Hand-over note after the customer visit

The customer builds floor-care machines for a large appliance brand, which reopens their contract every year and can move the volume elsewhere. They need a lidar-guided robot vacuum cleaner for flats with hard floors and short-pile rugs, 100,000 a year. So that supply never hangs on one firm, motors and bearings must be standard sizes with more than one maker.

What it has to do:
- Pass under furniture with 115 mm of room, and measure no more than 390 mm across, bristles aside. Mass up to 3.5 kg.
- Clean a lane at least 140 mm wide with 2 kPa of suction, and take crumbs of 5 mm.
- Sweep dirt that lies up to 15 mm outside its flank, along the skirting board.
- Hold 0.25 litres of dirt.
- Drive at 0.25 m/s or more, and climb onto rugs 6 mm thick.
- Run 45 minutes at full suction, drawing 45 W.
- Notice a push of 5 N from straight ahead, and stop at stairs, also in reverse.

Given interfaces:
- The brand's battery pack: 14.4 V, 2,600 mAh, 69.4 x 37 x 37 mm, with a lead and plug. It must come out with an ordinary screwdriver.
- The brand's dock: 20 V on two contacts 42 mm apart, 46 mm behind the robot's front end and 11 to 12 mm above the floor. It sends an infrared homing signal.

The owner must be able to empty the dirt and clear hair from the main brush without tools. Use is indoors, daily, among dust and pet hair. Household safety is to IEC 60335-2-2, and the laser must be class 1.

We mould plastics and rubber, stamp, turn, mill and assemble. Regular suppliers do die casting, sheet metal, springs, cold heading, plating, extrusions, cut foam, circuit boards and motors.

## Design

**1. Share out the 45 W first**

The pack holds 14.4 V x 2.6 Ah = 37.4 Wh, and 45 W for 0.75 h takes 33.8 Wh. The motors' ratings are 26 W for the blower, 8 for the roller, 5 for the two wheels and 1 for the side brush; the lidar's motor and laser add 1.3. That leaves 3.7 W for electronics and losses. But brushed motors draw more than their rated shaft power, so wheels and roller must run well below their ratings most of the time; their true draw is still to be summed. I plan for a mass of 3.0 kg, or 29.4 N.

**2. Put the wheels ahead of the roller**

The body is round, 340 mm across its wall. The axle lies 64 mm ahead of the centre and the caster's roller touches the floor 135 mm behind it. With the mass near the centre, each drive wheel carries 29.4 x 135/199/2 = 10 N and the caster 9.5 N.

A central axle would let the robot turn inside its own circle. But the nose of the brush deck would then meet a rug before the tyres had climbed it, and the left wheel's housing would run into the side brush's gearbox. I accept two drawbacks. A turn on the spot swings the tail about 64 mm out past the line of the flank, so the robot leaves a wall in an arc or backward. And the side brush works behind the roller, so its dirt is taken up on the next lane.

**3. Gear the wheels for a rug edge**

Lifting a 32.5 mm wheel onto 6 mm takes 10 N x 18.8 mm = 0.19 N m. A standard 370 motor gives 2.5 W at 5,100 rpm, which is 4.7 mN m. Two stages of 12:52 would run the robot at 0.92 m/s. A third, 12:38, makes 59.5:1. That gives 0.29 m/s and, at 90 % a stage, 0.20 N m, with 0.55 at the peak.

At that peak the last mesh carries 0.55/0.0152 = 36 N on 5.9 mm of face at module 0.8. With a form factor of 0.3 that is 26 MPa, against some 40 at which moist PA6 yields; fatigue and wear against acetal have to be worked out.

The glass-filled nylon gear case is also the swing arm, and the motor lies on its pivot, so the leads' ends move by only about 8 mm. The wheel runs on two 688 bearings, and its middle is 3 mm outside the middle of the outer one. The arm drops 52 x sin 30° = 26 mm. A long spring pulls with 7 to 8 N, 40 mm above the pivot, which makes about 6 N at the tyre. That is less than the wheel's 10 N, so the robot rests on firm upper stops.

**4. Let the brush deck float**

The guard under the roller is 2.5 mm above the floor. Fixed there, it would plough the pile as soon as the tyres sink in by more than 2.5 mm. So the deck trails from two trunnions 58 mm ahead of the roller, rides on skids, and rises 5°, which is 5 mm at the roller. A 27° nose lifts it.

For crumbs the nose has a throat 6.5 mm high and 84 mm wide. A full-width throat would cut away the lower half of the ramp.

The silicone blades sweep 155 mm, less a 4 mm gap in the middle for a bar of the guard, and reach 0.3 mm below floor level. A 385 motor drives them through a 12:60 toothed belt at 1,300 rpm. The guard pulls off by hand, and the roller slides sideways off its square and drops out.

**5. Keep the suction through the float**

A silicone bellows joins the deck to the bin. The bin's sealing face is an arc of 96 mm about the deck's pivot, so the lip presses alike at every height.

The impeller's vanes reach a radius of 24.2 mm. At 20,000 rpm they move at 50.7 m/s, and 1.2 x 50.7² = 3.1 kPa is the ideal pressure. The brief's 2 kPa needs 65 % of it. Three rubber grommets carry the blower.

The bin's inside, about 159 x 48 x 57 mm, is 0.43 litres. Filter, riser and curved face take about 0.12.

**6. Give the laser a clear view**

Sunk flush, the lidar would look into the rim, whose crest is about 86 mm high. In a turret its beam lies at 93 mm, 2 mm above the dock receiver, and the top is at 104 mm. A slip ring would see 300 rpm x 45 min = 13,500 turns on each charge. Two concentric coils carry the power instead, and light on the axis carries the data.

**7. Feel walls and stairs**

The bumper slides 3.5 mm against two springs of 0.25 N/mm, fitted 4 mm short. At the stop they push with 2 x 7.5 x 0.25 = 3.75 N. Stops on the chassis keep a glancing blow from pushing the bumper onto the tyres.

Six cliff sensors look down: two ahead of the wheels, two outside them and two behind the caster. The front pair leads the axle by 47 mm, which is 0.16 s at full speed.

**8. Pack, dock and leads**

The pack lies across the front in a bay that opens downward, with about 1 mm to spare at each side of its mouth. Four screws hold the cover, which also closes the deck's saddles. The dock's pads sit 11.6 mm above the floor. The main board lies over the pack with plugs along its edges. Leads run rearward in two lanes beside the wheel housings, and those to arms, deck and bumper have slack.

**Making**

- Structure and covers: injection moulded, with 0.6 to 1° of draft, walls mostly near 2 mm and rounded inside corners. The chassis is PC-ABS V0 for the safety standard, most covers are ABS, and the wheels' gear cases and the motor plate are PA6-GF30 for stiffness.
- Openings in upright walls need slides, as in the upper shell and the bumper.
- Tyres and bumper skirt: TPE, moulded onto hub and bumper.
- Plastic gears: moulded. The 12-tooth motor pinions are brass, turned and hobbed, because they must grip a 2 mm shaft.
- Roller sleeve and bellows: moulded silicone.
- Wheel axles and caster stem: cold headed. Charging contacts: stamped brass, nickel plated.
- Gaskets, pads and guard lip: die cut.
- Bought: motors, bearings, belts, pack, laser head, coils, sensors, filter, bristles, screws.

**Assembly and service**

1. Build arms, deck, side gearbox, blower, lidar and caster as units.
2. Fit contacts, sensors and bumper switches to the chassis.
3. Lay in the arms, screw the housings over them, and add drop switches and springs.
4. Add side gearbox, blower, lidar and main board.
5. From below, fit deck, pack, bottom cover, roller and guard.
6. Put in the bin, screw down the finished top, then fit caster and side brush.
7. Slide on the bumper, lay in its springs and screw on the retainer.

The owner lifts the lid and takes out bin and filter by hand. The side brush needs one screw.

**Check against the brief**

- Height 115 mm: met, 104.
- Width 390 mm: met, 352 from skirt to rear rub strip.
- Mass 3.5 kg: 3.0 by estimate; to be tested on a scale.
- Lane 140 mm: met, 155 with the 4 mm gap.
- Suction 2 kPa: to be tested. If losses take over 35 % of the ideal, the impeller must grow.
- Crumbs of 5 mm: missed outside the 84 mm throat, where only 2.5 mm is free. Overlapping lanes must help. To take them across 140 mm, the nose has to become a comb of ramps, two of them ahead of the guard's front latches, all pointed like a ship's bow to turn crumbs into gaps 6.5 mm high. Its way with crumbs and its lift at rug edges must be tested. The model that follows doesn't have this nose, which holds up its release.
- Sweep 15 mm outside the flank: met on the left, 22. There is no brush on the right.
- Dirt 0.25 litres: met by the sum, 0.256. There is room for about 0.31, but dirt above the riser's edge can fall back. With that edge 30 mm above the bin's floor, only 0.23 less 0.07 for filter, riser and curved face, or 0.16, would lie below it. So the riser is 48 mm high, and 0.369 less 0.113 lies below its edge. The 9.7 mm left under the cover give the air more room than the inlet does. Volume, suction with a full bin and the way of grit over the edge are to be tested.
- Speed 0.25 m/s: met at 14.4 V, 0.29; to be tested with a nearly empty pack. Below 12.3 V it drops under 0.25, and a faster motor is needed.
- Rugs of 6 mm: to be tested. Rated torque barely covers the climb, so the motors' heating at peak torque must be calculated, and the side brush's hub, 3 mm above the floor, meets the edge. With the wheels on the rug its front has risen by only 2 mm, so a flat underside would strike 1 mm below the rug's top. It is a shallow cone instead, whose rim lies 1.4 mm higher, clears the rug by 0.4 mm and lets the hub slide up.
- 45 minutes at 45 W: to be tested. It takes 90 % of a new pack, so an aged one falls short. The brand must say whether that calls for a bigger pack.
- Push of 5 N: to be tested. The springs leave 1.25 N for switches and friction; if that is too little, they must be softer.
- Stairs: to be tested. In reverse the sensors lead the caster by only 21 mm. The controller's software, not in the model yet, must hold reverse speed to 0.13 m/s, so that 21 mm lasts 0.16 s, as in front.
- Pack and dock: met for the pack, behind four cross-headed screws, and for the pads' places, 42 mm apart and 46 mm behind the front end. Their height, 0.4 mm inside its limit, needs a tolerance sum. With the pack's cover off, the deck hangs loose.
- No tools for dirt and hair: met for dirt, as lid and bin open by hand. For hair, the pull on the guard's four latches isn't known yet and must be computed.
- Standard motors and bearings: missed for the blower motor, which needs a second source.
- Laser class 1: met by the bought head. IEC 60335-2-2: to be tested.
- Daily use among dust and hair: not shown. The motors' brush life and the shafts' seals must be proved.
- 100,000 a year: open until the moulds' cavities and cycle times are planned.

One more weak spot: the side gearbox runs acetal on acetal, which wears badly. Before release its middle gear must change to PA6.

design.py (build123d, millimetres) builds the pieces and their assembly, and ends with product, the parts list, where each made piece names the folder of its shop programs. Its other words: bodies: what moves as one, the first standing still; joins: how the copies of a body hold; joints: a tree, each at 0 in the pose drawn; after: joints that move first; holds_by: the pair that keeps a setting, or hand, or load; stops: copies that meet at the end of a range; couples: gears, screws, belts and cables; rolls: how it runs on the floor; springs: their two ends; cables: drawn only; order: each copy with the way it comes from, and how far; show: about six seconds of the product at work; comes_out: pulls right out; along: threaded on before the wire is fixed; bends: pressed aside as the other moves; limbs: a latch, tab or flap that bends as part of its piece; yearly: how many are made in a year; spec: the ratings, loads, sizes and flows of such a product; drives: what moves each axis. Part 1 of 4:

FILE: design.py
"""Round lidar robot vacuum. It drives toward -y; its left side is +x."""

import math

from build123d import *


# ---- Moulding and fastening
DRAFT, FINE_DRAFT, SHUT_DRAFT = 1.0, 0.6, 4.0  # the last where the mould's halves shut on each other
CORNER, SMALL_CORNER, RIB_ROOT = 1.2, 0.9, 0.6  # inside radii: half a wall of chassis and of small cases, and a quarter at ribs
GATE_RECESS = (8.0, 0.6)  # diameter and depth of the room for the stub of a neighbour's sprue
SHEET, THIN, RIB = 2.0, 1.8, 2.5  # walls of covers, of small cases and of chassis and shell
LEAD_IN = 0.4  # chamfer of seats and journals
GRIP, PIN_GRIP = 0.08, 0.02  # interference of a press fit in plastic, and of a thin steel pin there
BOND = 0.1  # play of a seat that is bonded
WELD_LIP = 0.8  # height of the step that locates two pieces for welding
PLAY = 0.2  # running clearance of a moulded bore
SMALL_PILOT, SMALL_CLEAR, SMALL_BOSS = 1.75, 2.5, 5.0  # for tapping screws of 2.2
LARGE_PILOT, LARGE_CLEAR, LARGE_BOSS = 2.3, 3.3, 6.4  # for tapping screws of 2.9
PIN_D, PIN_FLOOR = 2.0, 0.7  # steel pins, and the floor of their blind seats

# ---- Body
BODY_R, WALL, WALL_LEAN = 170.0, 2.4, 0.03
BAND_Z, WALL_Z, RIM_Z, SHELL_Z, DECK_Z = 19.0, 21.5, 78.0, 82.0, 84.0
DECK_R, DOME_R, LEDGE_R, LEDGE_Z, FLANGE_R = 150.5, 143.0, 153.5, 75.8, 147.5
SPLIT_FRONT, SPLIT_REAR = -12.0, -3.5
RIM_SCREW_R = 160.0
FRONT_RIM_ANGLES, REAR_RIM_ANGLES = (-76, -48, -16, 16, 48, 76), (98, 135, 180, 225, 262)
SEAM = ((82.0, -70.6), (118.5, -25.0), (152.0, 2.5))  # corner, middle and end of the lid's curved edge
SEAM_GAP = 1.2

# ---- Bumper
BUMP_TRAVEL = 3.5
BEZEL_W, BEZEL_H, BEZEL_Z, PANE = 108.0, 19.6, 53.7, 1.5
WINDOW_W, WINDOW_H, OUTER_WINDOW_X, WINDOW_BEVEL = 47.0, 14.6, (33.5, 51.3), 0.9
WINDOW_GATE_X = 39.5  # of the outer panes
SKIRT_R, SKIRT_Z, SKIRT_FADE, SKIRT_END = 178.0, 39.2, 44.0, 52.5
STRIP_H, STRIP_PROUD = 4.0, 1.6
GRILLE_ANGLE, GRILLE_W, GRILLE_Z, GRILLE_SLOTS, GRILLE_PITCH = 59.8, 39.6, 47.0, 9, 3.05
RECEIVER_Y, RECEIVER_D, RECEIVER_Z, LENS_H = -159.3, 17.4, 86.2, 3.3
RETAINER_R, RETAINER_ANGLES = 170.6, (-40, -20, 0, 20, 40)
TONGUE_X, TONGUE_W, TONGUE_END = 58.0, 14.0, -114.0
BUMP_STOPS, BUMP_STOP_W = ((40, 2.85), (50, 3.05), (70, 3.15)), 5.0  # on each side of the chassis: bearing, and gap to the bumper's wall
LUG_Y, BUMP_SPRING_D, BUMP_SPRING_L = (-139.0, -135.0), 5.6, 22.0
BUMP_SWITCH_ANGLE, BUMP_SWITCH_R, BUMP_SWITCH_Z = 38.0, 148.5, 30.0
BUMP_RIB = (2.0, 10.7)  # root of the rib that presses a switch, along and ahead of its holes: 0.1 off the lever at rest
GRILLE_SEAT_Y, RECEIVER_HOLE = 167.3, 8.0  # the hole passes the receiver's plug

# ---- Rear wall
OVAL_Y, OVAL_W, OVAL_H, OVAL_Z = 65.5, 74.5, 26.0, 52.0  # seen from the side
RUB_START, RUB_Z, RUB_R, RUB_PROUD = 100.0, 30.5, 5.9, 3.8
VENT_XS, VENT_W, VENT_H, VENT_Z = (12, 17, 22, 27, 32, 37), 3.0, 14.0, 47.0

# ---- Panel and lid
BUTTON_Y, BUTTON_W, BUTTON_R, BUTTON_TRAVEL, BUTTON_PLAY = -108.5, 24.5, 9.5, 0.3, 0.3
LAMP_X, LAMP_PITCH, STATUS_X, STATUS_D = 26.0, 8.3, -27.5, 7.0
BUTTON_BOARD_Z, BUTTON_SCREW_DY, BOARD = 72.4, 19.0, 1.6
CUP_Z = 76.0  # floor of the shell's recesses
HINGE_X, HINGE_Y, HINGE_Z, HINGE_W, HINGE_PIN_L, HINGE_KEY, LID_SWING = 58.0, -77.5, 79.0, 24.0, 30.0, 17.0, 95.0
PANEL_SCREWS = [(side * x, y) for x, y in ((50, -118), (127, -44), (HINGE_X - HINGE_W / 2 - 7.5, HINGE_Y + 2), (HINGE_X + HINGE_W / 2 + 7.5, HINGE_Y + 2)) for side in (1, -1)]
MAGNET_Y, MAGNET_D, MAGNET_H = 125.0, 6.0, 3.0
SHELL_RIBS = ((75, -121, 75, 27), (40, 85.5, 40, 137), (90.5, 60, 128.5, 60))  # ends, on the left
ROCKER_AT, SHELL_GATE = (-114.0, 26.0), (0.0, 95.0)

# ---- Chassis
FLOOR_Z, FLOOR_TOP, DISH_R, ROOF_Z, ROOF_TOP = 12.0, 15.0, 157.0, 52.5, 54.5
POCKET_X, POCKET_Y, DUCT_X = 93.8, (-70.0, 27.6), 40.0  # room of the brush deck, and half the width of its way to the bin
BAY_X, BAY_Y = 35.8, (-111.6, -72.4)  # takes a 4S1P pack of 69.4 x 37 x 37
PLUG_BAY = (BAY_X - 2, 62.0, -106.5, BAY_Y[1])  # beside the pack: room for its lead, and for two fingers on its plug
BATTERY_L, BATTERY_W = 69.4, 37.0
TOWERS, TOWER_Z = ((84, -92), (-84, -92), (108, 50), (-108, 50), (60, 122), (-97, 96)), 66.0
LOW_RIBS = ((108, 50, 108, 120), (60, 86, 60, 150), (21, 124.5, 100, 124.5), (60, 98.5, 125, 98.5))  # ends of the floor's ribs on the left
HIGH_RIBS = ((90, 50, 150, 50), (108, 9.5, 108, 50), (63, -92, 95, -92), (32, -112.5, 32, -122))
COVER_SCREWS, SUNK_HEAD = ((43, -114), (-43, -114), (70, -78), (-70, -78)), 3.8
MAIN_BOARD_Z, MAIN_BOARD_X, MAIN_BOARD_Y = 57.5, 76.0, (-136.0, -61.0)
MAIN_BOARD_SCREWS = ((68, -66), (-68, -66), (30, -106), (-30, -106), (58, -102))
BATTERY_PLUG, BATTERY_SOCKET, ROLLER_LEAD, LEAD_HOLE = (49.0, -88.0), (16.0, 14.0), (-1.5, -46.0), 8.0  # the socket hangs under the main board, in an opening of that size
REAR_PLUGS = {"left wheel": 57.5, "left rear": 42.3, "side brush": 30.1, "speaker": 22.9, "lidar": 10.7, "roller": ROLLER_LEAD[0], "switch": -10.0, "blower": -22.5, "right rear": -40.5, "right wheel": -57.5}
BOARD_CORNER = (36.0, 22.0)  # cut off each front corner
CORNER_WAY = math.degrees(math.atan2(BOARD_CORNER[1], BOARD_CORNER[0]))
PLUGS = {  # middle of each socket's mouth on the main board, and the bearing in which it looks
    **{name: (x, MAIN_BOARD_Y[1], 180) for name, x in REAR_PLUGS.items()}, "dock": (17.0, MAIN_BOARD_Y[0], 0),
    "front": (29.5, MAIN_BOARD_Y[0], 0), "left front": (MAIN_BOARD_X, -106.0, 90), "right front": (-MAIN_BOARD_X, -106.0, -90),
    **{name: (side * (MAIN_BOARD_X - BOARD_CORNER[0] * 2 / 3), MAIN_BOARD_Y[0] + BOARD_CORNER[1] / 3, side * CORNER_WAY) for name, side in (("receiver", 1), ("button board", -1))}}
BUTTON_SOCKET_Y = -94.5  # on the button board
CONTACT_X, CONTACT_Y, CONTACT_W, CONTACT_L, CONTACT_T, CONTACT_CORNER, CONTACT_LEG = 21.0, -132.0, 22.0, 14.0, 0.4, 2.0, (6.0, 4.0)
CLIFF_ANGLES, CLIFF_R = (46, 76, 166), 160.5  # on each side, outside the dish: ahead of the wheel, beside it, and behind the caster
CLIFF_EAR, CLIFF_Z, CLIFF_EYE_Z, CLIFF_HEAD = 10.0, 22.5, 19.5, (12.0, 6.0)
FENCE_XS, FENCE_YS, FENCE_Z = (70.3, 91.6), (-12.0, 6.0), 66.0  # keep the leads in their two lanes
EYE_ANGLES, EYE_R, EYE_FOOT_Z = (-15.5, 0, 15.5, 105, -105), 145.0, 30.0
SPEAKER_AT, SPEAKER_D = (38.0, 106.0), 28.0
SWITCH_HOLE, SWITCH_PITCH, SWITCH_H = 2.35, 9.5, 6.4  # subminiature microswitch
LEVER_FREE, LEVER_PRESSED, PLUNGER_TOP = 12.3, 7.9, 9.0  # from its holes: the lever's tip, which trips it by 8.8, and the plunger, which goes in 1.1 and trips it at 0.5

# ---- Gears
MODULE, OUT_MODULE, SHIFT, BACKLASH = 0.5, 0.8, 0.3, 0.08
PINION_TEETH, GEAR_TEETH, WHEEL_OUT_TEETH, SIDE_OUT_TEETH = 12, 52, 38, 30
STAGE = MODULE * (PINION_TEETH + GEAR_TEETH) / 2
ARM = 2 * STAGE + OUT_MODULE * (PINION_TEETH + WHEEL_OUT_TEETH) / 2
SIDE_SPAN = 2 * STAGE + MODULE * (PINION_TEETH + SIDE_OUT_TEETH) / 2
PINION_Z, PINION_L, FIRST_Z, SECOND_Z, GEAR_FACE, FIRST_L, SECOND_L = 2.2, 4.6, 2.5, 6.1, 3.0, 7.5, 9.9  # from the motor's face
SHAFT_D, HEXAGON = 8.0, 6.4
GEAR_HUB_D = 8.6  # leaves room for the gate outside the boss that the hub runs on
GEAR_PIN_L, SIDE_PIN_L, SIDE_PIN_ZS = 18.0, 16.0, (-1.0, 1.2)
PIN_PLAY, PIN_SLOT = 0.05, 0.25  # of a pin in a cover; the side gearbox's second seat is so much longer each way
MOTOR_SHAFT, MOTOR_THREAD = 2.0, 3.8
PINION_BORE = MOTOR_SHAFT - PIN_GRIP
MOTOR_D, MOTOR_L, MOTOR_PITCH = 24.4, 31.0, 17.0  # 370 motor, two M3 holes

# ---- Wheels
WHEEL_R, WHEEL_W, WHEEL_X, WHEEL_Y, HUB_R, LUGS, SPOKES = 32.5, 17.0, 118.0, -64.0, 26.5, 20, 8
OUTER_SHOULDER = (5.0, 3.5)  # depth and width of the tyre's bevel that faces the bumper
PIVOT_Y, CASE_X, CASE_R, CASE_H, SLEEVE_R, ARM_SWING = WHEEL_Y + ARM, 117.0, 18.5, 16.4, 14.8, 30.0
CASE_SCREWS = ((7, 15.6), (7, -15.6), (39, 15.6), (39, -15.6))
WHEEL_BEARING_ZS = (-9.0, 0.8)
AXLE_Z, AXLE_SEAT_D, KNURL_D, AXLE_THREAD = (-13.8, 13.6), 8.008, 8.1, 7.5
HORN_L, HORN_LEAN, HORN_T, HORN_W = 41.5, 15.0, 3.0, 8.0
HOOD_X, HOOD_Y, HOOD_Z, HOOD_TOP, HOOD_T = (96.3, 136.6), (-98.0, 7.6), 66.5, 68.5, 2.2  # inside of the wheel housing
SADDLE_X, HOOD_EARS, HOOD_TOP_EAR = (117.3, 119.9), ((143.0, -47.0), (120.0, 14.0)), (89.0, -62.0)
ANCHOR_Y, ARM_SPRING_D = -74.0, 6.6
DROP_SWITCH_AT, DROP_SWITCH_Z = (100.0, -20.0 - LEVER_PRESSED), HOOD_TOP + 1.8  # the horn's peg ends its swing at y = -20
ENCODER_GAP, ENCODER_T, TERMINAL_X, TAG_HOLE = 1.2, 1.0, 9.0, 2.2

# ---- Caster
CASTER_Y, CASTER_R, CASTER_W, CASTER_AXLE_D, TRAIL = 129.0, 12.0, 16.0, 3.0, 6.0
STEM_D, STEM_HEAD, FORK_Z, CASTER_ROOF, CASTER_POCKET = 4.0, (7.0, 1.6), 26.7, 35.2, 19.6
SOCKET_H, GRIP_RING, RUNNER_Z = 24.0, (3.2, 0.7), 3.0  # an O-ring on the stem springs out above the socket; the fork's runners end so high

# ---- Brush deck, from the roller's axis
ROLLER_Y, ROLLER_Z, ROLLER_R, CORE_D, ROLLER_X, BLADES = -4.0, 20.0, 20.3, 20.0, (-75.5, 84.5), 4
CORE_WEB, CORE_BAYS, CORE_FLAT = 2.4, 7, 0.3  # the flats keep the parting's flash off the sleeve
KEY_W, KEY_H, ROLLER_SHIFT = 3.0, 2.0, 4.6  # the sleeve's two keys in the core; the slide that frees the roller
ARCH_R, ARCH_FOOT, ARCH_X = 21.5, -15.5, (-82.4, 88.6)
TRUNNION, TRUNNION_D, DECK_FLOAT, DECK_DROP, DECK_SADDLE_X, DECK_STOP_Z, PLATE_BELLY = (-58.0, 4.0), 6.0, 5.0, 1.5, (79.3, 82.3), 48.6, -4.0
ROLLER_MOTOR_AT, ROLLER_MOTOR_PITCH = (-36.6, 13.0), 16.0  # 385 motor, two M2.5 holes
BLADE_Z, BLADE_SKEW = (2.0, 77.5), 0.1  # to each side of the roller's middle; mm sideways a mm along
PORTS, PORT_L, PORT_DEPTH = ((17.5, 19.5), (26.3, -12.5), (-26.3, -12.5)), 8.5, 7.0
SPOUT_W, SPOUT_H, SPOUT_Z, SPOUT_END = 60.0, 16.0, 10.0, 28.0
SEAL_R, SEAL_PRESS = 96.0, 0.7  # the bin's sealing face curves about the deck's pivot, so the bellows' lip presses on it alike at every height
LIP_ROOT, LIP_T, LIP_FLARE = 7.4, 0.6, 60.0  # the bellows' lip: its start behind the spout's end, its wall, and its angle to the axis
RAMP_X, RAMP_Y, RAMP_RISE, THROAT_X, THROAT_RISE = 75.0, -42.0, 7.5, 42.0, 4.0  # the guard's sloping nose, and the way under it for coarse dirt
LATCH_X, LATCH_W, LATCH_TAPER, LATCH_Z, LATCH_PLAY, BARB, GUARD_RAMP = 55.0, 10.0, 3.0, -5.0, 0.05, 0.7, 0.8
BELT_PITCH, BELT_T, SMALL_PULLEY_TEETH, LARGE_PULLEY_TEETH, SQUARE = 1.5, 0.6, 12, 60, 4.4

# ---- Side brush
BRUSH_AT, BRUSH_R, BRUSH_ARMS, BRUSH_PHASE, BRUSH_Z, SLEEVE_END, SLEEVE_D, TUFT_D = (128.0, 78.0), 65.0, 4, -30.0, 7.6, 28.0, 6.0, 3.6
SIDE_WAY, SIDE_Z, SIDE_H, SIDE_R, TUFT_ROOT, SOCKET_END = -45.0, 37.5, 14.2, 16.2, 10.0, 16.0
SIDE_EARS = ((26.5, 20.0), (-20.0, 0.0))

# ---- Bin
BIN_X, BIN_Y, BIN_TOP, WELL_X, WELL_TOP = 82.0, (30.0, 83.0), 73.5, 88.8, 74.5
COVER_GASKET_T, COVER_Z = 1.5, BIN_TOP + 1.0  # the cover squeezes its gasket by a third
COVER_PIVOT, COVER_SWING, KNUCKLE_R, KNUCKLE_Y, KNUCKLE_W = (-BIN_X - 2.8, BIN_TOP), 110.0, 2.6, 17.0, 4.0
BIN_MIDDLE, LATCH_SWING = sum(BIN_Y) / 2, 7.0
OUTLET_X, OUTLET_W, OUTLET_H, OUTLET_Z = -46.0, 60.0, 16.0, 62.0
INLET_H, INLET_Z, CATCH_Z = 13.0, 33.0, 62.5  # the inlet stays inside the bellows while the deck floats
FILTER_W, FILTER_H, FILTER_T, FILTER_Y, FILTER_GASKET_T = 62.0, 56.5, 10.0, 67.5, 4.0
HANDLE_X, HANDLE_Z, HANDLE_REACH = 55.0, 79.2, 20.0
BIN_SENSOR_AT, BIN_SENSOR_Z = (-64.0, 15.0), 59.5
BIN_MAGNET_AT, BIN_MAGNET_Z = (BIN_SENSOR_AT[0], 33.2), 78.6  # it stands on edge, with one pole toward the reed's upper end

# ---- Blower
VOLUTE_AT, VOLUTE_Z, VOLUTE_TOP, MOUTH_W, MOUTH_Y = (-46.0, 122.0), 38.0, 52.0, 64.0, 85.8
IMPELLER_OFF, IMPELLER_R, IMPELLER_Z, VANE_TOP, VANES = (-1.5, 2.5), 24.5, 42.2, 50.0, 7
SCROLL_R, SCROLL_STEP, NOZZLE_W, NOZZLE_END = 31.0, 4.0, 21.0, 26.0  # about the impeller
VOLUTE_EARS, GASKET_T, FAN_MOTOR_PITCH = ((41.5, 163), (43.0, 210), (44.0, 330)), 4.1, 19.0
MOUNT_BORE, MOUNT_WAIST, MOUNT_D, MOUNT_T, MOUNT_SQUEEZE = 5.6, 8.0, 11.0, 2.0, 0.25  # grommet: each flange is so thick, and is squeezed by so much
FAN_VENTS, FAN_VENT_D, FAN_VENT_R = (60, 120, 240, 300), 3.6, 8.0  # the impeller's back draws cooling air through motor and floor

# ---- Die-cut pieces: length, width and corner radius, or diameters
GASKET_OUTSIDE, GASKET_INSIDE = (OUTLET_W + 8, OUTLET_H + 8, 3.0), (OUTLET_W - 4, OUTLET_H - 4, 2.0)
FILTER_GASKET_OUTSIDE, FILTER_GASKET_INSIDE = (FILTER_W - 1, FILTER_H, 2.0), (FILTER_W - 11, FILTER_H - 10, 2.0)
EXHAUST_FOAM, EXHAUST_FOAM_T, BATTERY_PAD, GUARD_LIP = (32.0, 20.0, 2.0), 5.0, (44.0, 28.0, 2.0), (156.0, 5.0, 1.0)
FELT_D = 14.0
COVER_GASKET_OUTSIDE, COVER_GASKET_INSIDE = (2 * BIN_X, BIN_Y[1] - BIN_Y[0], 5.0), (2 * BIN_X - 4.2, BIN_Y[1] - BIN_Y[0] - 4.2, 2.9)

# ---- Lidar
TURRET_Y, TURRET_R, TURRET_Z, COLLAR_R, SLOT_Z, POST_W, CAP_D, CAP_T = -17.0, 34.5, 104.0, 37.0, (86.0, 95.5), 5.0, 63.0, 0.6
POST_ANGLES, GUARD_SCREW_R, GUARD_Z = (0, 120, 240), 38.6, 76.0
LIDAR_Z, LIDAR_EARS, LIDAR_EAR_R, LIDAR_MOTOR_X = 69.3, (50, 145, 215, 310), 45.0, 52.0
TABLE_Z, DRUM_R, LIDAR_BELT_Z, CORD_D, LIDAR_PULLEY_R, LIDAR_SLOTS = 70.3, 27.0, 73.0, 1.5, 4.2, 15
INDEX_CUT = 7.0  # degrees by which one tooth is shorter: it marks zero
LIDAR_PULLEY_D, LIDAR_PULLEY_L, HOOD_FOOT_Z = 10.8, 4.0, TABLE_Z + SHEET + 1.6
ROTOR_R, ROTOR_TOP, OPTIC_Z, OPTIC_X, ROTOR_SCREWS, HEAD_SCREWS = 29.5, 100.3, 93.0, 12.0, ((20, 6), (-20, 6)), ((0, 17), (0, -17))  # the beam passes 2 above the dock receiver


# ======================================================================== sketches and features

def wall_r(z):
    """Outer radius of bumper and rear wall."""
    return BODY_R - (z - WALL_Z) * WALL_LEAN


def bearing_at(r, angle):
    """The point at radius r, so many degrees from straight ahead toward the left."""
    return r * math.sin(math.radians(angle)), -r * math.cos(math.radians(angle))


def polar(r, angle):
    return r * math.cos(math.radians(angle)), r * math.sin(math.radians(angle))


def pair(x, y):
    return (x, y), (-x, y)


def rect(x0, x1, y0, y1, r=0.0):
    with BuildSketch() as s:
        with Locations(((x0 + x1) / 2, (y0 + y1) / 2)):
            RectangleRounded(abs(x1 - x0), abs(y1 - y0), r) if r else Rectangle(abs(x1 - x0), abs(y1 - y0))
    return s.sketch


def pad(w, h, r=0.0, at=(0, 0)):
    return rect(at[0] - w / 2, at[0] + w / 2, at[1] - h / 2, at[1] + h / 2, r)


def disc(d, *spots):
    with BuildSketch() as s:
        with Locations(*(spots or [(0, 0)])):
            Circle(d / 2)
    return s.sketch


def oblong(a, b, d):
    """A slot of width d between the centres a and b."""
    with BuildSketch() as s:
        SlotCenterPoint(((a[0] + b[0]) / 2, (a[1] + b[1]) / 2), b, d)
    return s.sketch


def stadium(w, h, z):
    return oblong(((h - w) / 2, z), ((w - h) / 2, z), h)


def outline(*corners):
    """A polygon; a third number rounds that corner."""
    points = [c[:2] for c in corners]
    clockwise = sum(a[0] * b[1] - a[1] * b[0] for a, b in zip(points, points[1:] + points[:1])) < 0
    with BuildSketch() as s:
        Polygon(*(points[::-1] if clockwise else points), align=None)
        for corner in corners:
            if len(corner) == 3:
                fillet(s.vertices().sort_by_distance((*corner[:2], 0))[0], corner[2])
    return s.sketch


def hexagon(across):
    with BuildSketch() as s:
        RegularPolygon(across / 2, 6, major_radius=False)
    return s.sketch


def joined(*sketches, less=()):
    with BuildSketch() as s:
        for sketch in sketches:
            add(sketch)
        for sketch in less:
            add(sketch, mode=Mode.SUBTRACT)
    return s.sketch


def prism(sketch, z0, z1, taper=0.0, mode=Mode.ADD, on=Plane.XY):
    """Extrudes the sketch from z0 to z1 along the plane's normal, narrowing toward z1 by so many degrees."""
    way, solids = (0, 0, math.copysign(1, z1 - z0)), []
    for face in sketch.faces():
        with BuildPart() as p:
            extrude(face, abs(z1 - z0), dir=way)
            if taper:
                draft(p.faces().sort_by(Axis.Z)[1:-1], Plane((0, 0, 0), z_dir=way), taper)
        solids.append(on.offset(z0) * p.part)
    add(solids, mode=mode)


def pocket(sketch, z0, z1, taper=0.0, on=Plane.XY):
    prism(sketch, z0, z1, taper, Mode.SUBTRACT, on)


def rounded(sketch, z0, z1, taper, r, mode=Mode.ADD):
    """A prism whose edges at z1 are rounded; as a pocket, it has a fillet round its floor."""
    with BuildPart() as p:
        prism(sketch, z0, z1, taper)
        fillet(p.faces().sort_by(Axis.Z, reverse=z1 < z0)[-1].edges(), r)
    add(p.part, mode=mode)


def inside_corners(part, shortest=2.0):
    """The edges at which two faces meet in a notch."""
    sides = {}
    for face in part.faces():
        for edge in face.edges().filter_by(lambda e: e.length > shortest):
            sides.setdefault(edge, []).append((face.normal_at(edge @ 0.5), edge % 0.5))
    return ShapeList(edge for edge, ((first, way), *others) in sides.items() if others and first.cross(others[0][0]).dot(way) < -0.7)


def at_level(edges, z):
    """Those that lie flat at that height."""
    return edges.filter_by(lambda e: all(abs((e @ t).Z - z) < 0.01 for t in (0, 0.5, 1)))


def within(edge, xs, ys):
    """Whether its middle lies in that rectangle, seen from above."""
    middle = edge @ 0.5
    return xs[0] < middle.X < xs[1] and ys[0] < middle.Y < ys[1]


def gate_recess(at, face, way):
    """Faces the gate of the piece that lies on that level, so that its stub touches nothing."""
    pocket(disc(GATE_RECESS[0], at), face, face + way * GATE_RECESS[1], 60)


def turn(*corners, mode=Mode.ADD, on=Plane.XY):
    """Revolves an outline of (radius, height) about the plane's normal."""
    with BuildPart() as p:
        revolve(Plane.XZ * outline(*corners), Axis.Z)
    add(on * p.part, mode=mode)


def tube(bore, d, z0, z1, on=Plane.XY):
    prism(joined(disc(d), less=[disc(bore)]), z0, z1, on=on)


def seat(d, mouth, floor, lead=LEAD_IN):
    """A bore with a lead-in at its mouth."""
    way = math.copysign(1, floor - mouth)
    turn((0, mouth - way * 0.1), (d / 2 + lead + 0.1, mouth - way * 0.1), (d / 2, mouth + way * lead), (d / 2, floor), (0, floor), mode=Mode.SUBTRACT)


def journal(d, root, end, lead=LEAD_IN, on=Plane.XY):
    """A round peg with a lead-in at its end."""
    way = math.copysign(1, end - root)
    turn((0, root), (d / 2, root), (d / 2, end - way * lead), (d / 2 - lead, end), (0, end), on=on)


def ribs(ends, width):
    """Straight ribs and their mirror images."""
    return joined(*[pad(abs(x1 - x0) or width, abs(y1 - y0) or width, at=at) for x0, y0, x1, y1 in ends for at in pair((x0 + x1) / 2, (y0 + y1) / 2)])


def pilots(d, spots, mouth, floor):
    """Holes for tapping screws: straight as far as a screw goes, and tapered beyond."""
    reach = math.copysign({SMALL_PILOT: 6.0, LARGE_PILOT: 11.5}[d], floor - mouth)
    deep = abs(floor - mouth) > abs(reach) + 1.5
    pocket(disc(d, *spots), mouth, mouth + reach if deep else floor)
    if deep:
        pocket(disc(d, *spots), mouth + reach, floor, FINE_DRAFT)


def bosses(spots, d, pilot, z0, z1):
    """Screw bosses that stand on z0 and end at z1."""
    prism(disc(d + 2 * abs(z1 - z0) * math.tan(math.radians(FINE_DRAFT)), *spots), z0, z1, FINE_DRAFT)
    pilots(pilot, spots, z1, z0)


def layer(inner, outer, mode=Mode.INTERSECT):
    """The conical skin between two distances from the outer wall's face."""
    low, high = FLOOR_Z, DECK_Z
    turn((wall_r(low) + inner, low), (wall_r(low) + outer, low), (wall_r(high) + outer, high), (wall_r(high) + inner, high), mode=mode, on=Plane.XY.rotated((0, 0, 90)))


def wall_plate(sketch, inner, outer, on=Plane.XZ, taper=0.0):
    """A plate of that outline (across, up) in the skin of the wall, straight ahead unless another plane is given."""
    with BuildPart() as p:
        prism(sketch, BODY_R - 50, BODY_R + 10, taper, on=on)
        layer(inner, outer)
    return p.part


def teeth(module, count, shift, gap_first=False):
    """Involute gear of 20 degrees with a tooth, or a gap, on +x."""
    pitch, alpha = module * count / 2, math.radians(20)
    base, tip, root = pitch * math.cos(alpha), pitch + module * (1 + shift), pitch - module * (1.25 - shift)
    thick = module * (math.pi / 2 + 2 * shift * math.tan(alpha)) - BACKLASH

    def half(r):
        angle = math.acos(base / max(r, base))
        return math.degrees(thick / (2 * pitch) + math.tan(alpha) - alpha - math.tan(angle) + angle)

    start = max(root, base)
    flanks = [[polar(r, side * half(r)) for r in (start, start + 0.4 * (tip - start), tip)] for side in (-1, 1)]
    with BuildSketch() as tooth:
        with BuildLine():
            for flank in flanks:
                ThreePointArc(*flank)
            Line(flanks[0][2], flanks[1][2])
            Polyline(flanks[0][0], polar(root - 0.3, -half(start)), polar(root - 0.3, half(start)), flanks[1][0])
        make_face()
    with BuildSketch() as s:
        Circle(root)
        with PolarLocations(0, count, gap_first * 180 / count):
            add(tooth.sketch)
    return s.sketch


def switch_seat(z):
    """A peg and a screw's pilot for a microswitch that lies on z."""
    with Locations((-SWITCH_PITCH / 2, 0)):
        journal(SWITCH_HOLE - 0.1, z, z + 5, 0.3)
    pocket(disc(SMALL_PILOT, (SWITCH_PITCH / 2, 0)), z, z - 7.3)


# ======================================================================== bumper

def grille_outline(gap=0.0, low=BAND_Z):
    half, top = GRILLE_W / 2 + gap, GRILLE_Z + gap
    foot = half + (top - low) * math.tan(math.radians(DRAFT))
    return outline((-foot, low), (foot, low), (half, top, 5 + gap), (-half, top, 5 + gap))


def grille_seat(gap=0.0):
    """Narrows inward at 45 degrees on three sides, so that a blow on the grille goes into the bumper.."""
    with BuildPart() as p:
        for end, taper in ((BODY_R + 10, 0), (GRILLE_SEAT_Y - WALL, 45)):
            prism(grille_outline(gap, FLOOR_Z), GRILLE_SEAT_Y + gap, end, taper, on=Plane.XZ)
    return p.part


def bezel_outline(gap=0.0):
    return stadium(BEZEL_W + 2 * gap, BEZEL_H + 2 * gap, BEZEL_Z)


def window_outline(lap=0.0):
    return pad(WINDOW_W + 2 * lap, WINDOW_H + 2 * lap, 4.5 + lap, (0, BEZEL_Z))


def outer_window_outline(side, lap=0.0):
    near, far = side * (OUTER_WINDOW_X[0] - lap), side * (OUTER_WINDOW_X[1] + lap)
    low, high = BEZEL_Z - WINDOW_H / 2 - lap, BEZEL_Z + WINDOW_H / 2 + lap
    return outline((near, low, 3.5 + lap), (far, low, 7 + lap), (far, high, 7 + lap), (near, high, 3.5 + lap))


def sector(angle):
    """So many degrees to each side of straight ahead."""
    x, y = bearing_at(200, angle)
    return outline((0, 0), (x, y), (0, -400), (-x, y))


def make_bumper():
    under, opening = RIM_Z - SHEET, grille_seat(0.3)
    with BuildPart() as p:
        turn((BODY_R - 0.7, BAND_Z), (BODY_R - 0.6, WALL_Z, 0.4), (BODY_R, WALL_Z), (wall_r(RIM_Z), RIM_Z), (FLANGE_R, RIM_Z),
             (FLANGE_R, under), (wall_r(under) - WALL, under, CORNER), (wall_r(BAND_Z) - WALL, BAND_Z))
        pocket(rect(-200, 200, SPLIT_FRONT - 0.6, 200), BAND_Z, RIM_Z, FINE_DRAFT)
        for side in (1, -1):  # ribs that press the bump switches
            with Locations(Rot(0, 0, side * BUMP_SWITCH_ANGLE)):
                prism(rect(-side * (BUMP_RIB[0] + SHEET), -side * BUMP_RIB[0], -BUMP_SWITCH_R - BUMP_RIB[1], -wall_r(RIM_Z) + 0.3), under, BUMP_SWITCH_Z, FINE_DRAFT)
        feet = [bearing_at(RETAINER_R, a) for a in RETAINER_ANGLES]
        prism(disc(SMALL_BOSS, *feet), WALL_Z, WALL_Z + 6, DRAFT)
        prism(disc(SMALL_BOSS, *feet), WALL_Z, BAND_Z, DRAFT)
        pocket(disc(SMALL_PILOT, *feet), BAND_Z, WALL_Z + 4.5)
        pocket(bezel_outline(0.3), BODY_R - 20, BODY_R + 10, on=Plane.XZ)
        add([Rot(0, 0, side * GRILLE_ANGLE) * opening for side in (1, -1)], mode=Mode.SUBTRACT)
        pocket(disc(SMALL_CLEAR, *[bearing_at(RIM_SCREW_R, a) for a in FRONT_RIM_ANGLES]), under, RIM_Z)
        pocket(disc(RECEIVER_HOLE, (0, RECEIVER_Y)), under, RIM_Z)  # way of the receiver's lead
    return p.part


def make_skirt():
    """Soft rub rail, moulded onto the bumper."""
    fade, end = Vector(bearing_at(SKIRT_R, SKIRT_FADE)), Vector(bearing_at(BODY_R + 1.4, SKIRT_END))
    ahead = fade + (fade - end) * 2
    plan = [bearing_at(BODY_R - 8, SKIRT_END), (end.X, end.Y), (ahead.X, ahead.Y), (ahead.X, -200)]
    with BuildPart() as groove:  # keeps the walls even
        turn((SKIRT_R - 4.4, BAND_Z - 1), (SKIRT_R - 2.4, BAND_Z - 1), (SKIRT_R - 2.7, SKIRT_Z - 10), (SKIRT_R - 4.1, SKIRT_Z - 10))
        prism(sector(SKIRT_FADE - 1.5), BAND_Z - 1, SKIRT_Z, DRAFT, Mode.INTERSECT)
    with BuildPart() as p:
        turn((BODY_R - 1.5, BAND_Z), (SKIRT_R - 0.6, BAND_Z), (SKIRT_R, WALL_Z), (SKIRT_R - 0.2, SKIRT_Z - 7, 6),
             (BODY_R + 1.2, SKIRT_Z), (BODY_R - 1.5, SKIRT_Z))
        prism(outline(*plan, *[(-x, y) for x, y in plan[::-1]]), BAND_Z, SKIRT_Z, DRAFT, Mode.INTERSECT)
        add([make_bumper(), groove.part], mode=Mode.SUBTRACT)
        pocket(disc(SMALL_PILOT + 1, *[bearing_at(RETAINER_R, a) for a in RETAINER_ANGLES]), BAND_Z, WALL_Z + 5)
    return p.part


def make_trim_strip():
    low, high = SKIRT_Z + 0.1, SKIRT_Z + 0.1 + STRIP_H
    with BuildPart() as p:
        turn((wall_r(low), low), (wall_r(low) + STRIP_PROUD, low), (wall_r(high) + STRIP_PROUD, high, 0.8), (wall_r(high), high))
        prism(sector(SKIRT_END), low, high, DRAFT, Mode.INTERSECT)
    return p.part


def make_retainer():
    """Arc under the bumper."""
    low = BAND_Z - SHEET
    with BuildPart() as p:
        turn((BODY_R - 7, low), (SKIRT_R - 1.4, low), (SKIRT_R - 0.6, BAND_Z), (BODY_R - 7, BAND_Z))
        prism(sector(SKIRT_FADE - 1), low, BAND_Z, mode=Mode.INTERSECT)
        with Locations(*pair(TONGUE_X, 0)):
            prism(rect(-TONGUE_W / 2, TONGUE_W / 2, -156.5, TONGUE_END), low, BAND_Z)
            prism(rect(-3, 3, *LUG_Y), BAND_Z, BAND_Z + 6, FINE_DRAFT)
        pocket(disc(SMALL_CLEAR, *[bearing_at(RETAINER_R, a) for a in RETAINER_ANGLES]), low, BAND_Z)
    return p.part


def make_bezel():
    with BuildPart() as p:
        add(wall_plate(bezel_outline(), -WALL, 0))
        add(wall_plate(bezel_outline(2.5), -WALL - PANE, -WALL))
        for opening in (window_outline(), outer_window_outline(1), outer_window_outline(-1)):
            pocket(opening, BODY_R - 20, BODY_R + 10, on=Plane.XZ)
        face = p.faces().filter_by(GeomType.CONE).sort_by(SortBy.AREA)[-2:].sort_by(Axis.Y)[0]
        chamfer([edge for wire in face.inner_wires() for edge in wire.edges()], WINDOW_BEVEL)
        for side, rebate in ((0, window_outline(1.4)), (1, outer_window_outline(1, 1.4)), (-1, outer_window_outline(-1, 1.4))):
            notch = pad(3, 1.2, at=(side * WINDOW_GATE_X, BEZEL_Z + WINDOW_H / 2 + 1.4))  # for the stub of the pane's gate
            add(wall_plate(joined(rebate, notch), -WALL - 5, -WALL), mode=Mode.SUBTRACT)
    return p.part


def make_middle_window():
    with BuildPart() as p:
        add(wall_plate(window_outline(1.2), -WALL - PANE, -WALL))
    return p.part


def make_left_window():
    with BuildPart() as p:
        add(wall_plate(outer_window_outline(1, 1.2), -WALL - PANE, -WALL))
    return p.part


def make_right_window():
    with BuildPart() as p:
        add(make_left_window())
        mirror(about=Plane.YZ, mode=Mode.REPLACE)
    return p.part


def make_grille():
    """Vents the wheel well."""
    half, seating = GRILLE_W / 2 - 4.3, grille_seat()
    with BuildPart() as p:
        add(wall_plate(rect(-GRILLE_W, GRILLE_W, BAND_Z, BEZEL_Z), -WALL, 0.3))
        add(seating, mode=Mode.INTERSECT)
        add(wall_plate(rect(-half, half, FLOOR_Z, GRILLE_Z - 4, 2), -0.6, 5), mode=Mode.SUBTRACT)
        pocket(rect(-half, half, FLOOR_Z, WALL_Z + 0.3), BODY_R - 20, BODY_R + 10, on=Plane.XZ)
        pocket(rect(1.6 - half, half - 1.6, GRILLE_Z - 9.4, GRILLE_Z - 5.6, 1.4), BODY_R - 20, BODY_R + 10, on=Plane.XZ)
        with GridLocations(GRILLE_PITCH, 0, GRILLE_SLOTS, 1):
            pocket(rect(-0.6, 0.6, WALL_Z + 1.5, GRILLE_Z - 10.6), BODY_R - 20, BODY_R + 10, on=Plane.XZ)
    return p.part


def rim_arc(y0, y1, angles):
    """The hollow silver rim between two planes, with closed ends and screw bosses."""
    edge = wall_r(RIM_Z)
    with BuildPart() as hollow:
        turn((150.4, RIM_Z), (150.4, 79.7), (157.6, 79.7), (159.6, 83.7, SMALL_CORNER), (166, 79.2), (166.2, RIM_Z))
        prism(rect(-200, 200, y0 + THIN, y1 - THIN), RIM_Z, DECK_Z, DRAFT, Mode.INTERSECT)
        pocket(disc(SMALL_BOSS - 0.4, *[bearing_at(RIM_SCREW_R, a) for a in angles]), DECK_Z, RIM_Z, DRAFT)
    with BuildPart() as p:
        turn((148.6, RIM_Z), (148.7, 81.5), (156.3, 81.5, 2), (158.4, 85.6, 1.2), (160.8, 85.6, 4), (edge - 0.1, 80.3, 2), (edge, RIM_Z))
        prism(rect(-200, 200, y0, y1), RIM_Z, DECK_Z + 3, DRAFT, Mode.INTERSECT)
        add(hollow.part, mode=Mode.SUBTRACT)
        pocket(disc(SMALL_PILOT, *[bearing_at(RIM_SCREW_R, a) for a in angles]), RIM_Z, RIM_Z + 5.6)
    return p.part


def make_front_rim():
    with BuildPart() as p:
        add(rim_arc(-200, SPLIT_FRONT, FRONT_RIM_ANGLES))
        with Locations((0, RECEIVER_Y)):
            prism(disc(RECEIVER_D), RIM_Z + SHEET, RECEIVER_Z, DRAFT)
            prism(disc(RECEIVER_D), RIM_Z + SHEET, RIM_Z)
            pocket(disc(RECEIVER_D - 4), RIM_Z, RECEIVER_Z - SHEET, DRAFT)
            pocket(disc(7.1), RIM_Z, RECEIVER_Z)
    return p.part


def make_rear_rim():
    with BuildPart() as p:
        add(rim_arc(SPLIT_REAR, 200, REAR_RIM_ANGLES))
    return p.part


def make_receiver_lens():
    r = RECEIVER_D / 2
    with BuildPart() as p:
        turn((r - 1.9, 0), (r - 0.2, 0), (r + 0.3, LENS_H), (0, LENS_H), (0, LENS_H - 1.2), (r - 2.2, LENS_H - 1.2))
    return p.part


def make_receiver_cap():
    with BuildPart() as p:
        turn((0, 0), (RECEIVER_D / 2 + 0.6, 0), (RECEIVER_D / 2 + 0.5, 1.5, 0.6), (0, 1.5))
    return p.part


# ======================================================================== upper shell, panel and lid

def oval_outline(gap=0.0):
    return Pos(OVAL_Y, 0) * stadium(OVAL_W + 2 * gap, OVAL_H + 2 * gap, OVAL_Z)


def hinge_slot():
    return rect(-HINGE_W / 2 - 0.3, HINGE_W / 2 + 0.3, -4, 24)


def hinge_pads():
    return joined(*[pad(HINGE_PIN_L + 4.6, 6.4, 1, at) for at in pair(HINGE_X, HINGE_Y)])


def make_shell():
    under, ceiling, ledge = RIM_Z - SHEET, SHELL_Z - RIB, LEDGE_Z - SHEET
    with BuildPart() as rear_wall:
        turn((DOME_R - 1, RIM_Z), (wall_r(RIM_Z), RIM_Z), (BODY_R, WALL_Z), (BODY_R - WALL, WALL_Z), (wall_r(under) - WALL, under, CORNER), (DOME_R - 1, under))
        pocket(rect(-200, 200, -200, SPLIT_REAR + 0.6), WALL_Z, RIM_Z, FINE_DRAFT)
        pocket(oval_outline(0.25), -BODY_R, BODY_R, on=Plane.YZ)
        with Locations(*[(side * x, 0) for x in VENT_XS for side in (1, -1)]):
            pocket(pad(VENT_W, VENT_H, 1.2, (0, VENT_Z)), -BODY_R - 10, -BODY_R + 20, on=Plane.XZ)
        pocket(disc(SMALL_CLEAR, *[bearing_at(RIM_SCREW_R, a) for a in REAR_RIM_ANGLES]), under, RIM_Z)
    with BuildPart() as front_ledge:  # the bumper's flange slides on it
        tube(2 * DOME_R - 2, 2 * LEDGE_R, ledge, LEDGE_Z)
        pocket(rect(-200, 200, SPLIT_REAR - 3, 200), ledge, LEDGE_Z)
    with BuildPart() as p:
        turn((0, SHELL_Z), (DOME_R, SHELL_Z, 1), (DOME_R + 0.15, under), (DOME_R + 0.15, ledge), (DOME_R - SHEET, ledge), (DOME_R - SHEET - 0.15, ceiling, CORNER), (0, ceiling))
        add([rear_wall.part, front_ledge.part])
        well = (-WELL_X - 0.4, WELL_X + 0.4, BIN_Y[0] - 1.4, BIN_Y[1] + 1.4)
        prism(rect(well[0] - SHEET, well[1] + SHEET, well[2] - SHEET, well[3] + SHEET, 5), ceiling, WELL_TOP + 0.3, DRAFT)
        pocket(rect(*well, 3), SHELL_Z, WELL_TOP, DRAFT)
        prism(ribs(SHELL_RIBS, 1.5), ceiling, CUP_Z - 1, DRAFT)
        pocket(disc(2 * COLLAR_R + 1.4, (0, TURRET_Y)), ceiling, SHELL_Z)
        pocket(pad(68, 30, 4, (0, BUTTON_Y)), ceiling, SHELL_Z)
        bosses(TOWERS, LARGE_BOSS, LARGE_PILOT, ceiling, TOWER_Z)
        bosses([(0, BUTTON_Y + side * BUTTON_SCREW_DY) for side in (1, -1)], SMALL_BOSS, SMALL_PILOT, ceiling, BUTTON_BOARD_Z + BOARD)
        prism(hinge_pads(), ceiling, CUP_Z, SHUT_DRAFT)
        with Locations(*PANEL_SCREWS):
            prism(disc(10.4), ceiling, CUP_Z - SHEET, DRAFT)
            pocket(disc(6.2), SHELL_Z, CUP_Z, DRAFT)
            pocket(disc(SMALL_CLEAR), CUP_Z, CUP_Z - SHEET)
        with Locations(*pair(HINGE_X, HINGE_Y)):
            pocket(pad(HINGE_PIN_L + 0.6, PIN_D + PLAY), SHELL_Z, HINGE_Z - PIN_D / 2, FINE_DRAFT)
            pocket(hinge_slot(), SHELL_Z, CUP_Z, FINE_DRAFT)
        with Locations(ROCKER_AT):
            prism(pad(29, 23, 4), ceiling, CUP_Z - SHEET, DRAFT)
            pocket(pad(25, 19, 2), SHELL_Z, CUP_Z, DRAFT)
            pocket(pad(19.1, 12.8), CUP_Z, CUP_Z - SHEET)  # cut-out of a 21 x 15 rocker switch
        with Locations((0, MAGNET_Y)):
            prism(disc(14), ceiling, SHELL_Z - MAGNET_H - 2, DRAFT)
            prism(disc(MAGNET_D + 3.4), SHELL_Z - MAGNET_H - 2, SHELL_Z - 2 * MAGNET_H - 2, DRAFT)
            pocket(disc(10.2), SHELL_Z, SHELL_Z - MAGNET_H - 0.3, DRAFT)
            pocket(disc(MAGNET_D + 0.1), SHELL_Z - MAGNET_H - 2, SHELL_Z - 2 * MAGNET_H - 2)
    return p.part


def make_left_oval():
    with BuildPart() as p:
        add(wall_plate(oval_outline(0.25), -WALL, 0, Plane.YZ, FINE_DRAFT))
        add(wall_plate(oval_outline(1.6), -WALL - 1.2, -WALL, Plane.YZ))
    return p.part


def make_right_oval():
    with BuildPart() as p:
        add(make_left_oval())
        mirror(about=Plane.YZ, mode=Mode.REPLACE)
    return p.part


def make_rub_strip():
    """Runs round the rear wall; drawn about straight ahead."""
    centre, half = wall_r(RUB_Z) + RUB_PROUD - RUB_R, 180 - RUB_START
    with BuildPart() as p:
        start = Plane(origin=(*bearing_at(centre, -half), RUB_Z), x_dir=(0, 0, 1), z_dir=(*polar(1, -half), 0))
        revolve(start * disc(2 * RUB_R), Axis.Z, 2 * half)
        for side in (1, -1):
            end = Plane(origin=(*bearing_at(centre, side * half), RUB_Z), x_dir=(*bearing_at(-1, side * half), 0), z_dir=(*polar(side, side * half), 0))
            with Locations(end):
                Sphere(RUB_R, arc_size1=0, align=(Align.CENTER, Align.CENTER, Align.MIN))
        layer(0, 10)
    return p.part

def behind_seam(grow):
    """All that lies behind the seam, grown by so much."""
    corner, middle, end = SEAM
    with BuildSketch() as s:
        with BuildLine():
            Line((0, corner[1]), corner)
            ThreePointArc(corner, middle, end)
            Polyline(end, (200, end[1] + 30), (200, 200), (0, 200))
            mirror(about=Plane.YZ)
        make_face()
        fillet(s.vertices().group_by(Axis.Y)[0].filter_by(lambda v: abs(v.X) > 1), 7)
        offset(amount=grow, kind=Kind.INTERSECTION)
    return s.sketch


def button_outline(grow=0.0):
    return pad(BUTTON_W + 2 * grow, BUTTON_W + 2 * grow, BUTTON_R + grow)


LAMPS = [(LAMP_X, BUTTON_Y + k * LAMP_PITCH) for k in (-1, 0, 1)]


def make_front_panel():
    with BuildPart() as p:
        with BuildSketch(Plane.XY.offset(SHELL_Z)) as s:
            Circle(DECK_R)
            add(behind_seam(SEAM_GAP / 2), mode=Mode.SUBTRACT)
            add(disc(RECEIVER_D + 11, (0, RECEIVER_Y - 1.2)), mode=Mode.SUBTRACT)  # room for the receiver's travel
            rows = s.vertices().group_by(Axis.Y)
            fillet(rows[-1] + rows[0], 1)
        extrude(amount=DECK_Z - SHELL_Z)
        fillet(p.faces().sort_by(Axis.Z)[-1].edges(), 0.6)
        with Locations((0, BUTTON_Y)):
            pocket(button_outline(0.25), SHELL_Z, DECK_Z)
        with Locations(*LAMPS):
            pocket(pad(3.4, 2.4, 0.9), SHELL_Z, DECK_Z)
        pocket(disc(STATUS_D + 0.2, (STATUS_X, BUTTON_Y)), SHELL_Z, DECK_Z)
        bosses(PANEL_SCREWS, SMALL_BOSS, SMALL_PILOT, SHELL_Z, CUP_Z)
        with Locations(*[(x + side * (HINGE_W / 2 + 1.7), y) for x, y in pair(HINGE_X, HINGE_Y) for side in (1, -1)]):  # hold the hinge pins down
            prism(pad(2.6, 1.4), SHELL_Z, HINGE_Z + PIN_D / 2 + 0.1)
    return p.part


def make_lid():
    with BuildPart() as p:
        with BuildSketch(Plane.XY.offset(SHELL_Z)) as s:
            Circle(DECK_R)
            add(behind_seam(-SEAM_GAP / 2), mode=Mode.INTERSECT)
            fillet(s.vertices().filter_by(lambda v: abs(v.X) > DECK_R - 1), 2)
            add(disc(2 * COLLAR_R + 2.6, (0, TURRET_Y)), mode=Mode.SUBTRACT)
        extrude(amount=DECK_Z - SHELL_Z)
        fillet(p.faces().sort_by(Axis.Z)[-1].edges(), 0.6)
        gate_recess(SHELL_GATE, SHELL_Z, 1)
        with Locations((0, MAGNET_Y)):
            tube(MAGNET_D + 0.1, MAGNET_D + 2.8, SHELL_Z, SHELL_Z - MAGNET_H)
        with Locations(*pair(HINGE_X, HINGE_Y + HINGE_KEY)):  # tongues that locate the hinges
            prism(pad(HINGE_W - 0.4, 1.2), SHELL_Z, SHELL_Z - WELD_LIP + 0.1)
    return p.part


def make_lid_hinge():
    """Gooseneck about the hinge pin."""
    inner, outer, spoke = 8.3, 11.8, 3.8
    edge = Vector(SEAM[0][1] - SEAM_GAP / 2 - HINGE_Y, SHELL_Z - HINGE_Z)
    way = math.degrees(math.atan2(edge.Y, edge.X) - math.asin(spoke / 2 / edge.length)) - LID_SWING
    with BuildSketch() as section:
        Circle(outer)
        Circle(inner, mode=Mode.SUBTRACT)
        add(outline((0, 1.5), (0, 0), polar(30, way), (30, 1.5)), mode=Mode.INTERSECT)
        add([oblong((0, 0), polar(outer - spoke / 2 - 0.4, way), spoke), disc(5.2), rect(inner - 0.4, 22, -0.5, edge.Y)])
        add(pad(1.4, 2 * WELD_LIP, at=(HINGE_KEY, edge.Y)), mode=Mode.SUBTRACT)
    with BuildPart() as p:
        for side in (1, -1):
            prism(section.sketch, 0, side * HINGE_W / 2, FINE_DRAFT)
            pocket(disc(PIN_D - PIN_GRIP), 0, side * HINGE_PIN_L / 6)  # grips the pin's grooved third
            pocket(disc(PIN_D - PIN_GRIP), side * HINGE_PIN_L / 6, side * HINGE_W / 2, -FINE_DRAFT)
    return p.part


def make_button():
    """It stands on the switch; the play over its flange takes up the tolerances."""
    top, flange = DECK_Z + 1, SHELL_Z - BUTTON_PLAY
    with BuildPart() as p:
        prism(button_outline(), flange, top, DRAFT)
        fillet(p.faces().sort_by(Axis.Z)[-1].edges(), 0.6)
        prism(button_outline(1.5), flange, flange - 1.4)
        pocket(button_outline(-1.6), flange - 1.4, top - THIN, DRAFT)
        prism(disc(3), top - THIN, BUTTON_BOARD_Z + BOARD + 4.5, DRAFT)  # stem
    return p.part


def make_light_guide():
    with BuildPart() as p:
        prism(pad(7, 2 * LAMP_PITCH + 7, 2), 0, -1.4)
        with GridLocations(0, LAMP_PITCH, 1, 3):
            prism(pad(3.2, 2.2, 0.8), 0, DECK_Z - SHELL_Z)
    return p.part


def make_status_lens():
    high, r = DECK_Z - SHELL_Z, STATUS_D / 2
    with BuildPart() as p:
        turn((0, high), (r - 1.8, high), (r - 1.6, high - 0.3), (r - 1, high - 0.3), (r - 0.8, high), (r, high), (r, 0), (r + 1.5, 0), (r + 1.5, -1.4), (r - 1.5, -1.4), (r - 1.6, 0.3), (0, 0.3))
    return p.part


# ======================================================================== turret

def slot_outline(a, b):
    return rect(a, b, *SLOT_Z, 1.2)


def post_sides():
    """x of the rear slot's ends and y of the side slots' rear ends."""
    half = math.degrees(POST_W / 2 / TURRET_R)
    return bearing_at(TURRET_R, POST_ANGLES[1] + half)[0], bearing_at(TURRET_R, POST_ANGLES[1] - half)[1]


def guard_bore():
    """Upper and lower end of the guard's inner wall: radius and height."""
    return (TURRET_R - SHEET - 0.2, TURRET_Z - CAP_T - THIN), (TURRET_R - SHEET + 0.1, SLOT_Z[0] - 2.2)


def make_turret_guard():
    bed, (upper, lower) = TURRET_Z - CAP_T, guard_bore()
    feet, (x, y) = [bearing_at(GUARD_SCREW_R, a) for a in POST_ANGLES], post_sides()
    with BuildPart() as side_slot:
        prism(slot_outline(-COLLAR_R - 3, y), TURRET_R + 0.3, POST_W / 2, FINE_DRAFT, on=Plane.YZ)
        prism(rect(POST_W / 2, COLLAR_R + 3, SLOT_Z[0] - 0.1, SLOT_Z[1] + 0.1, 2), -COLLAR_R, COLLAR_R, mode=Mode.INTERSECT, on=Plane.XZ)
    with BuildPart() as p:
        turn((COLLAR_R + 0.2, GUARD_Z), (COLLAR_R, SLOT_Z[0] - 0.2, 0.7), (TURRET_R + 0.2, SLOT_Z[0] - 0.2), (TURRET_R - 0.05, TURRET_Z - 2.3, 1),
             (CAP_D / 2 + 0.8, TURRET_Z), (CAP_D / 2 + 0.2, TURRET_Z), (CAP_D / 2 + 0.2, bed), (0, bed), (0, bed - THIN),
             (*upper, 2), lower, (COLLAR_R - SHEET, SLOT_Z[0] - 2.2), (COLLAR_R - SHEET + 0.2, GUARD_Z))
        add([side_slot.part, side_slot.part.mirror(Plane.YZ)], mode=Mode.SUBTRACT)
        pocket(slot_outline(-x, x), -TURRET_R - 0.3, -y - 2, FINE_DRAFT, Plane.XZ)
        prism(disc(SMALL_BOSS, *feet), GUARD_Z, GUARD_Z + 2.5, DRAFT)  # feet
        prism(disc(SMALL_BOSS, *feet), GUARD_Z, LIDAR_Z, DRAFT)
        pocket(disc(SMALL_PILOT, *feet), LIDAR_Z, GUARD_Z + 1)
    return p.part


def make_turret_cap():
    with BuildPart() as p:
        prism(disc(CAP_D), 0, CAP_T)
    return p.part


# ======================================================================== chassis and what is fixed to it

def on_wall(angle, r, z=0.0):
    """The place at radius r, turned so that its -y looks outward."""
    return Rot(0, 0, angle) * Pos(0, -r, z)


def moved(spot, by):
    return spot[0] + by[0], spot[1] + by[1]


SIDE_FRAME = Plane(origin=(*moved(BRUSH_AT, polar(-SIDE_SPAN, SIDE_WAY)), SIDE_Z), x_dir=(*polar(1, SIDE_WAY), 0), z_dir=(0, 0, -1))
SIDE_SCREWS = [tuple(SIDE_FRAME.from_local_coords(ear))[:2] for ear in SIDE_EARS]
VOLUTE_SCREWS = [moved(VOLUTE_AT, polar(*ear)) for ear in VOLUTE_EARS]
LIDAR_SCREWS = [moved((0, TURRET_Y), bearing_at(LIDAR_EAR_R, a)) for a in LIDAR_EARS]
CLIFF_BEARINGS = [side * a for a in CLIFF_ANGLES for side in (1, -1)]
CLIFF_SCREWS = [bearing_at(CLIFF_R - CLIFF_EAR, a) for a in CLIFF_BEARINGS]
DECK_PIVOT = moved((ROLLER_Y, ROLLER_Z), TRUNNION)
TYRE_ROOM = PIVOT_Y - ARM * math.cos(math.radians(ARM_SWING)) + WHEEL_R + 1  # rear edge of the dropped tyre
DISH = ((0, FLOOR_Z), (DISH_R - 7, FLOOR_Z), (DISH_R - 0.1, FLOOR_Z + 5), (DISH_R, WALL_Z))
DISH_MIDDLE = ((0, FLOOR_Z + 1.2), (DISH_R - 7.4, FLOOR_Z + 1.2), (DISH_R - 1.2, FLOOR_Z + 5.6))


def well_outline(grow=0.0):
    return rect(-WELL_X - grow, WELL_X + grow, BIN_Y[0] - 1.1 - grow, BIN_Y[1] + 1.1 + grow, 4 + grow)


def wheel_opening(side):
    (x0, x1), (y0, y1) = HOOD_X, HOOD_Y
    tyre = TYRE_ROOM
    return outline(*[(side * x, y) for x, y in ((x0, y0 + 0.1), (x1 - 0.1, y0 + 0.1), (x1 - 0.1, tyre - 0.1), (SADDLE_X[0] - 0.1, tyre - 0.1), (SADDLE_X[0] - 0.1, y1 - 0.1), (x0, y1 - 0.1))])


def saddle_bore():
    """For the left arm's sleeve; the chamfer clears the fillet at its root."""
    r, face, end = SLEEVE_R + PLAY, SADDLE_X[0], HOOD_X[1] + 5
    turn((0, face - 1), (r + RIB_ROOT + 1, face - 1), (r, face + RIB_ROOT), (r, end), (0, end), mode=Mode.SUBTRACT, on=Plane.YZ.shift_origin((0, PIVOT_Y, WHEEL_R)))


def on_floor(part, r):
    """Walls or ribs with the skin of floor that they stand on, and fillets at their roots; they end in the dish's side."""
    with BuildPart() as p:
        prism(pad(400, 400), FLOOR_TOP, FLOOR_Z)
        add(part)
        fillet(inside_corners(p.part, 0).filter_by(lambda e: abs((e % 0.5).Z) < 0.5), r)
        turn(*DISH_MIDDLE, (DISH_R - 1.2, DECK_Z), (0, DECK_Z), mode=Mode.INTERSECT)
    return p.part


def wheel_well():
    """Lower half of the left wheel's well, with the saddles and the housing's bosses."""
    (x0, x1), (y0, y1) = HOOD_X, HOOD_Y
    with BuildPart() as walls:
        prism(outline((x0 - 1.3, y0 - RIB), (x1 - 21, y0 - RIB), (x1 - 21, y0), (x0 - 1.3, y0)), FLOOR_TOP, WHEEL_R, FINE_DRAFT)
        prism(outline((x0 - 1.3, y1), (x1, y1), (x1, WHEEL_Y + 8), (x1 + RIB, WHEEL_Y + 8), (x1 + RIB, y1 + RIB), (x0 - 1.3, y1 + RIB)), FLOOR_TOP, WHEEL_R, FINE_DRAFT)
    with BuildPart() as saddle:
        prism(rect(*SADDLE_X, TYRE_ROOM, y1 + 1), FLOOR_TOP, WHEEL_R, FINE_DRAFT)
    with BuildPart() as p:
        add([on_floor(walls.part, CORNER), on_floor(saddle.part, SMALL_CORNER)])
        saddle_bore()
        prism(joined(pad(3, 4.6, at=(x1 + RIB + 0.4, HOOD_EARS[0][1])), pad(4.6, 3, at=(HOOD_EARS[1][0], y1 + RIB + 0.4))), FLOOR_TOP, WHEEL_R, FINE_DRAFT)
        bosses(HOOD_EARS, LARGE_BOSS, LARGE_PILOT, FLOOR_TOP, WHEEL_R)
        with Locations(on_wall(BUMP_SWITCH_ANGLE, BUMP_SWITCH_R)):
            prism(pad(14, 3.2), FLOOR_TOP, BUMP_SWITCH_Z, FINE_DRAFT)
            prism(disc(SMALL_BOSS + 0.4, (SWITCH_PITCH / 2, 0)), FLOOR_TOP, BUMP_SWITCH_Z, FINE_DRAFT)
            switch_seat(BUMP_SWITCH_Z)
    return p.part
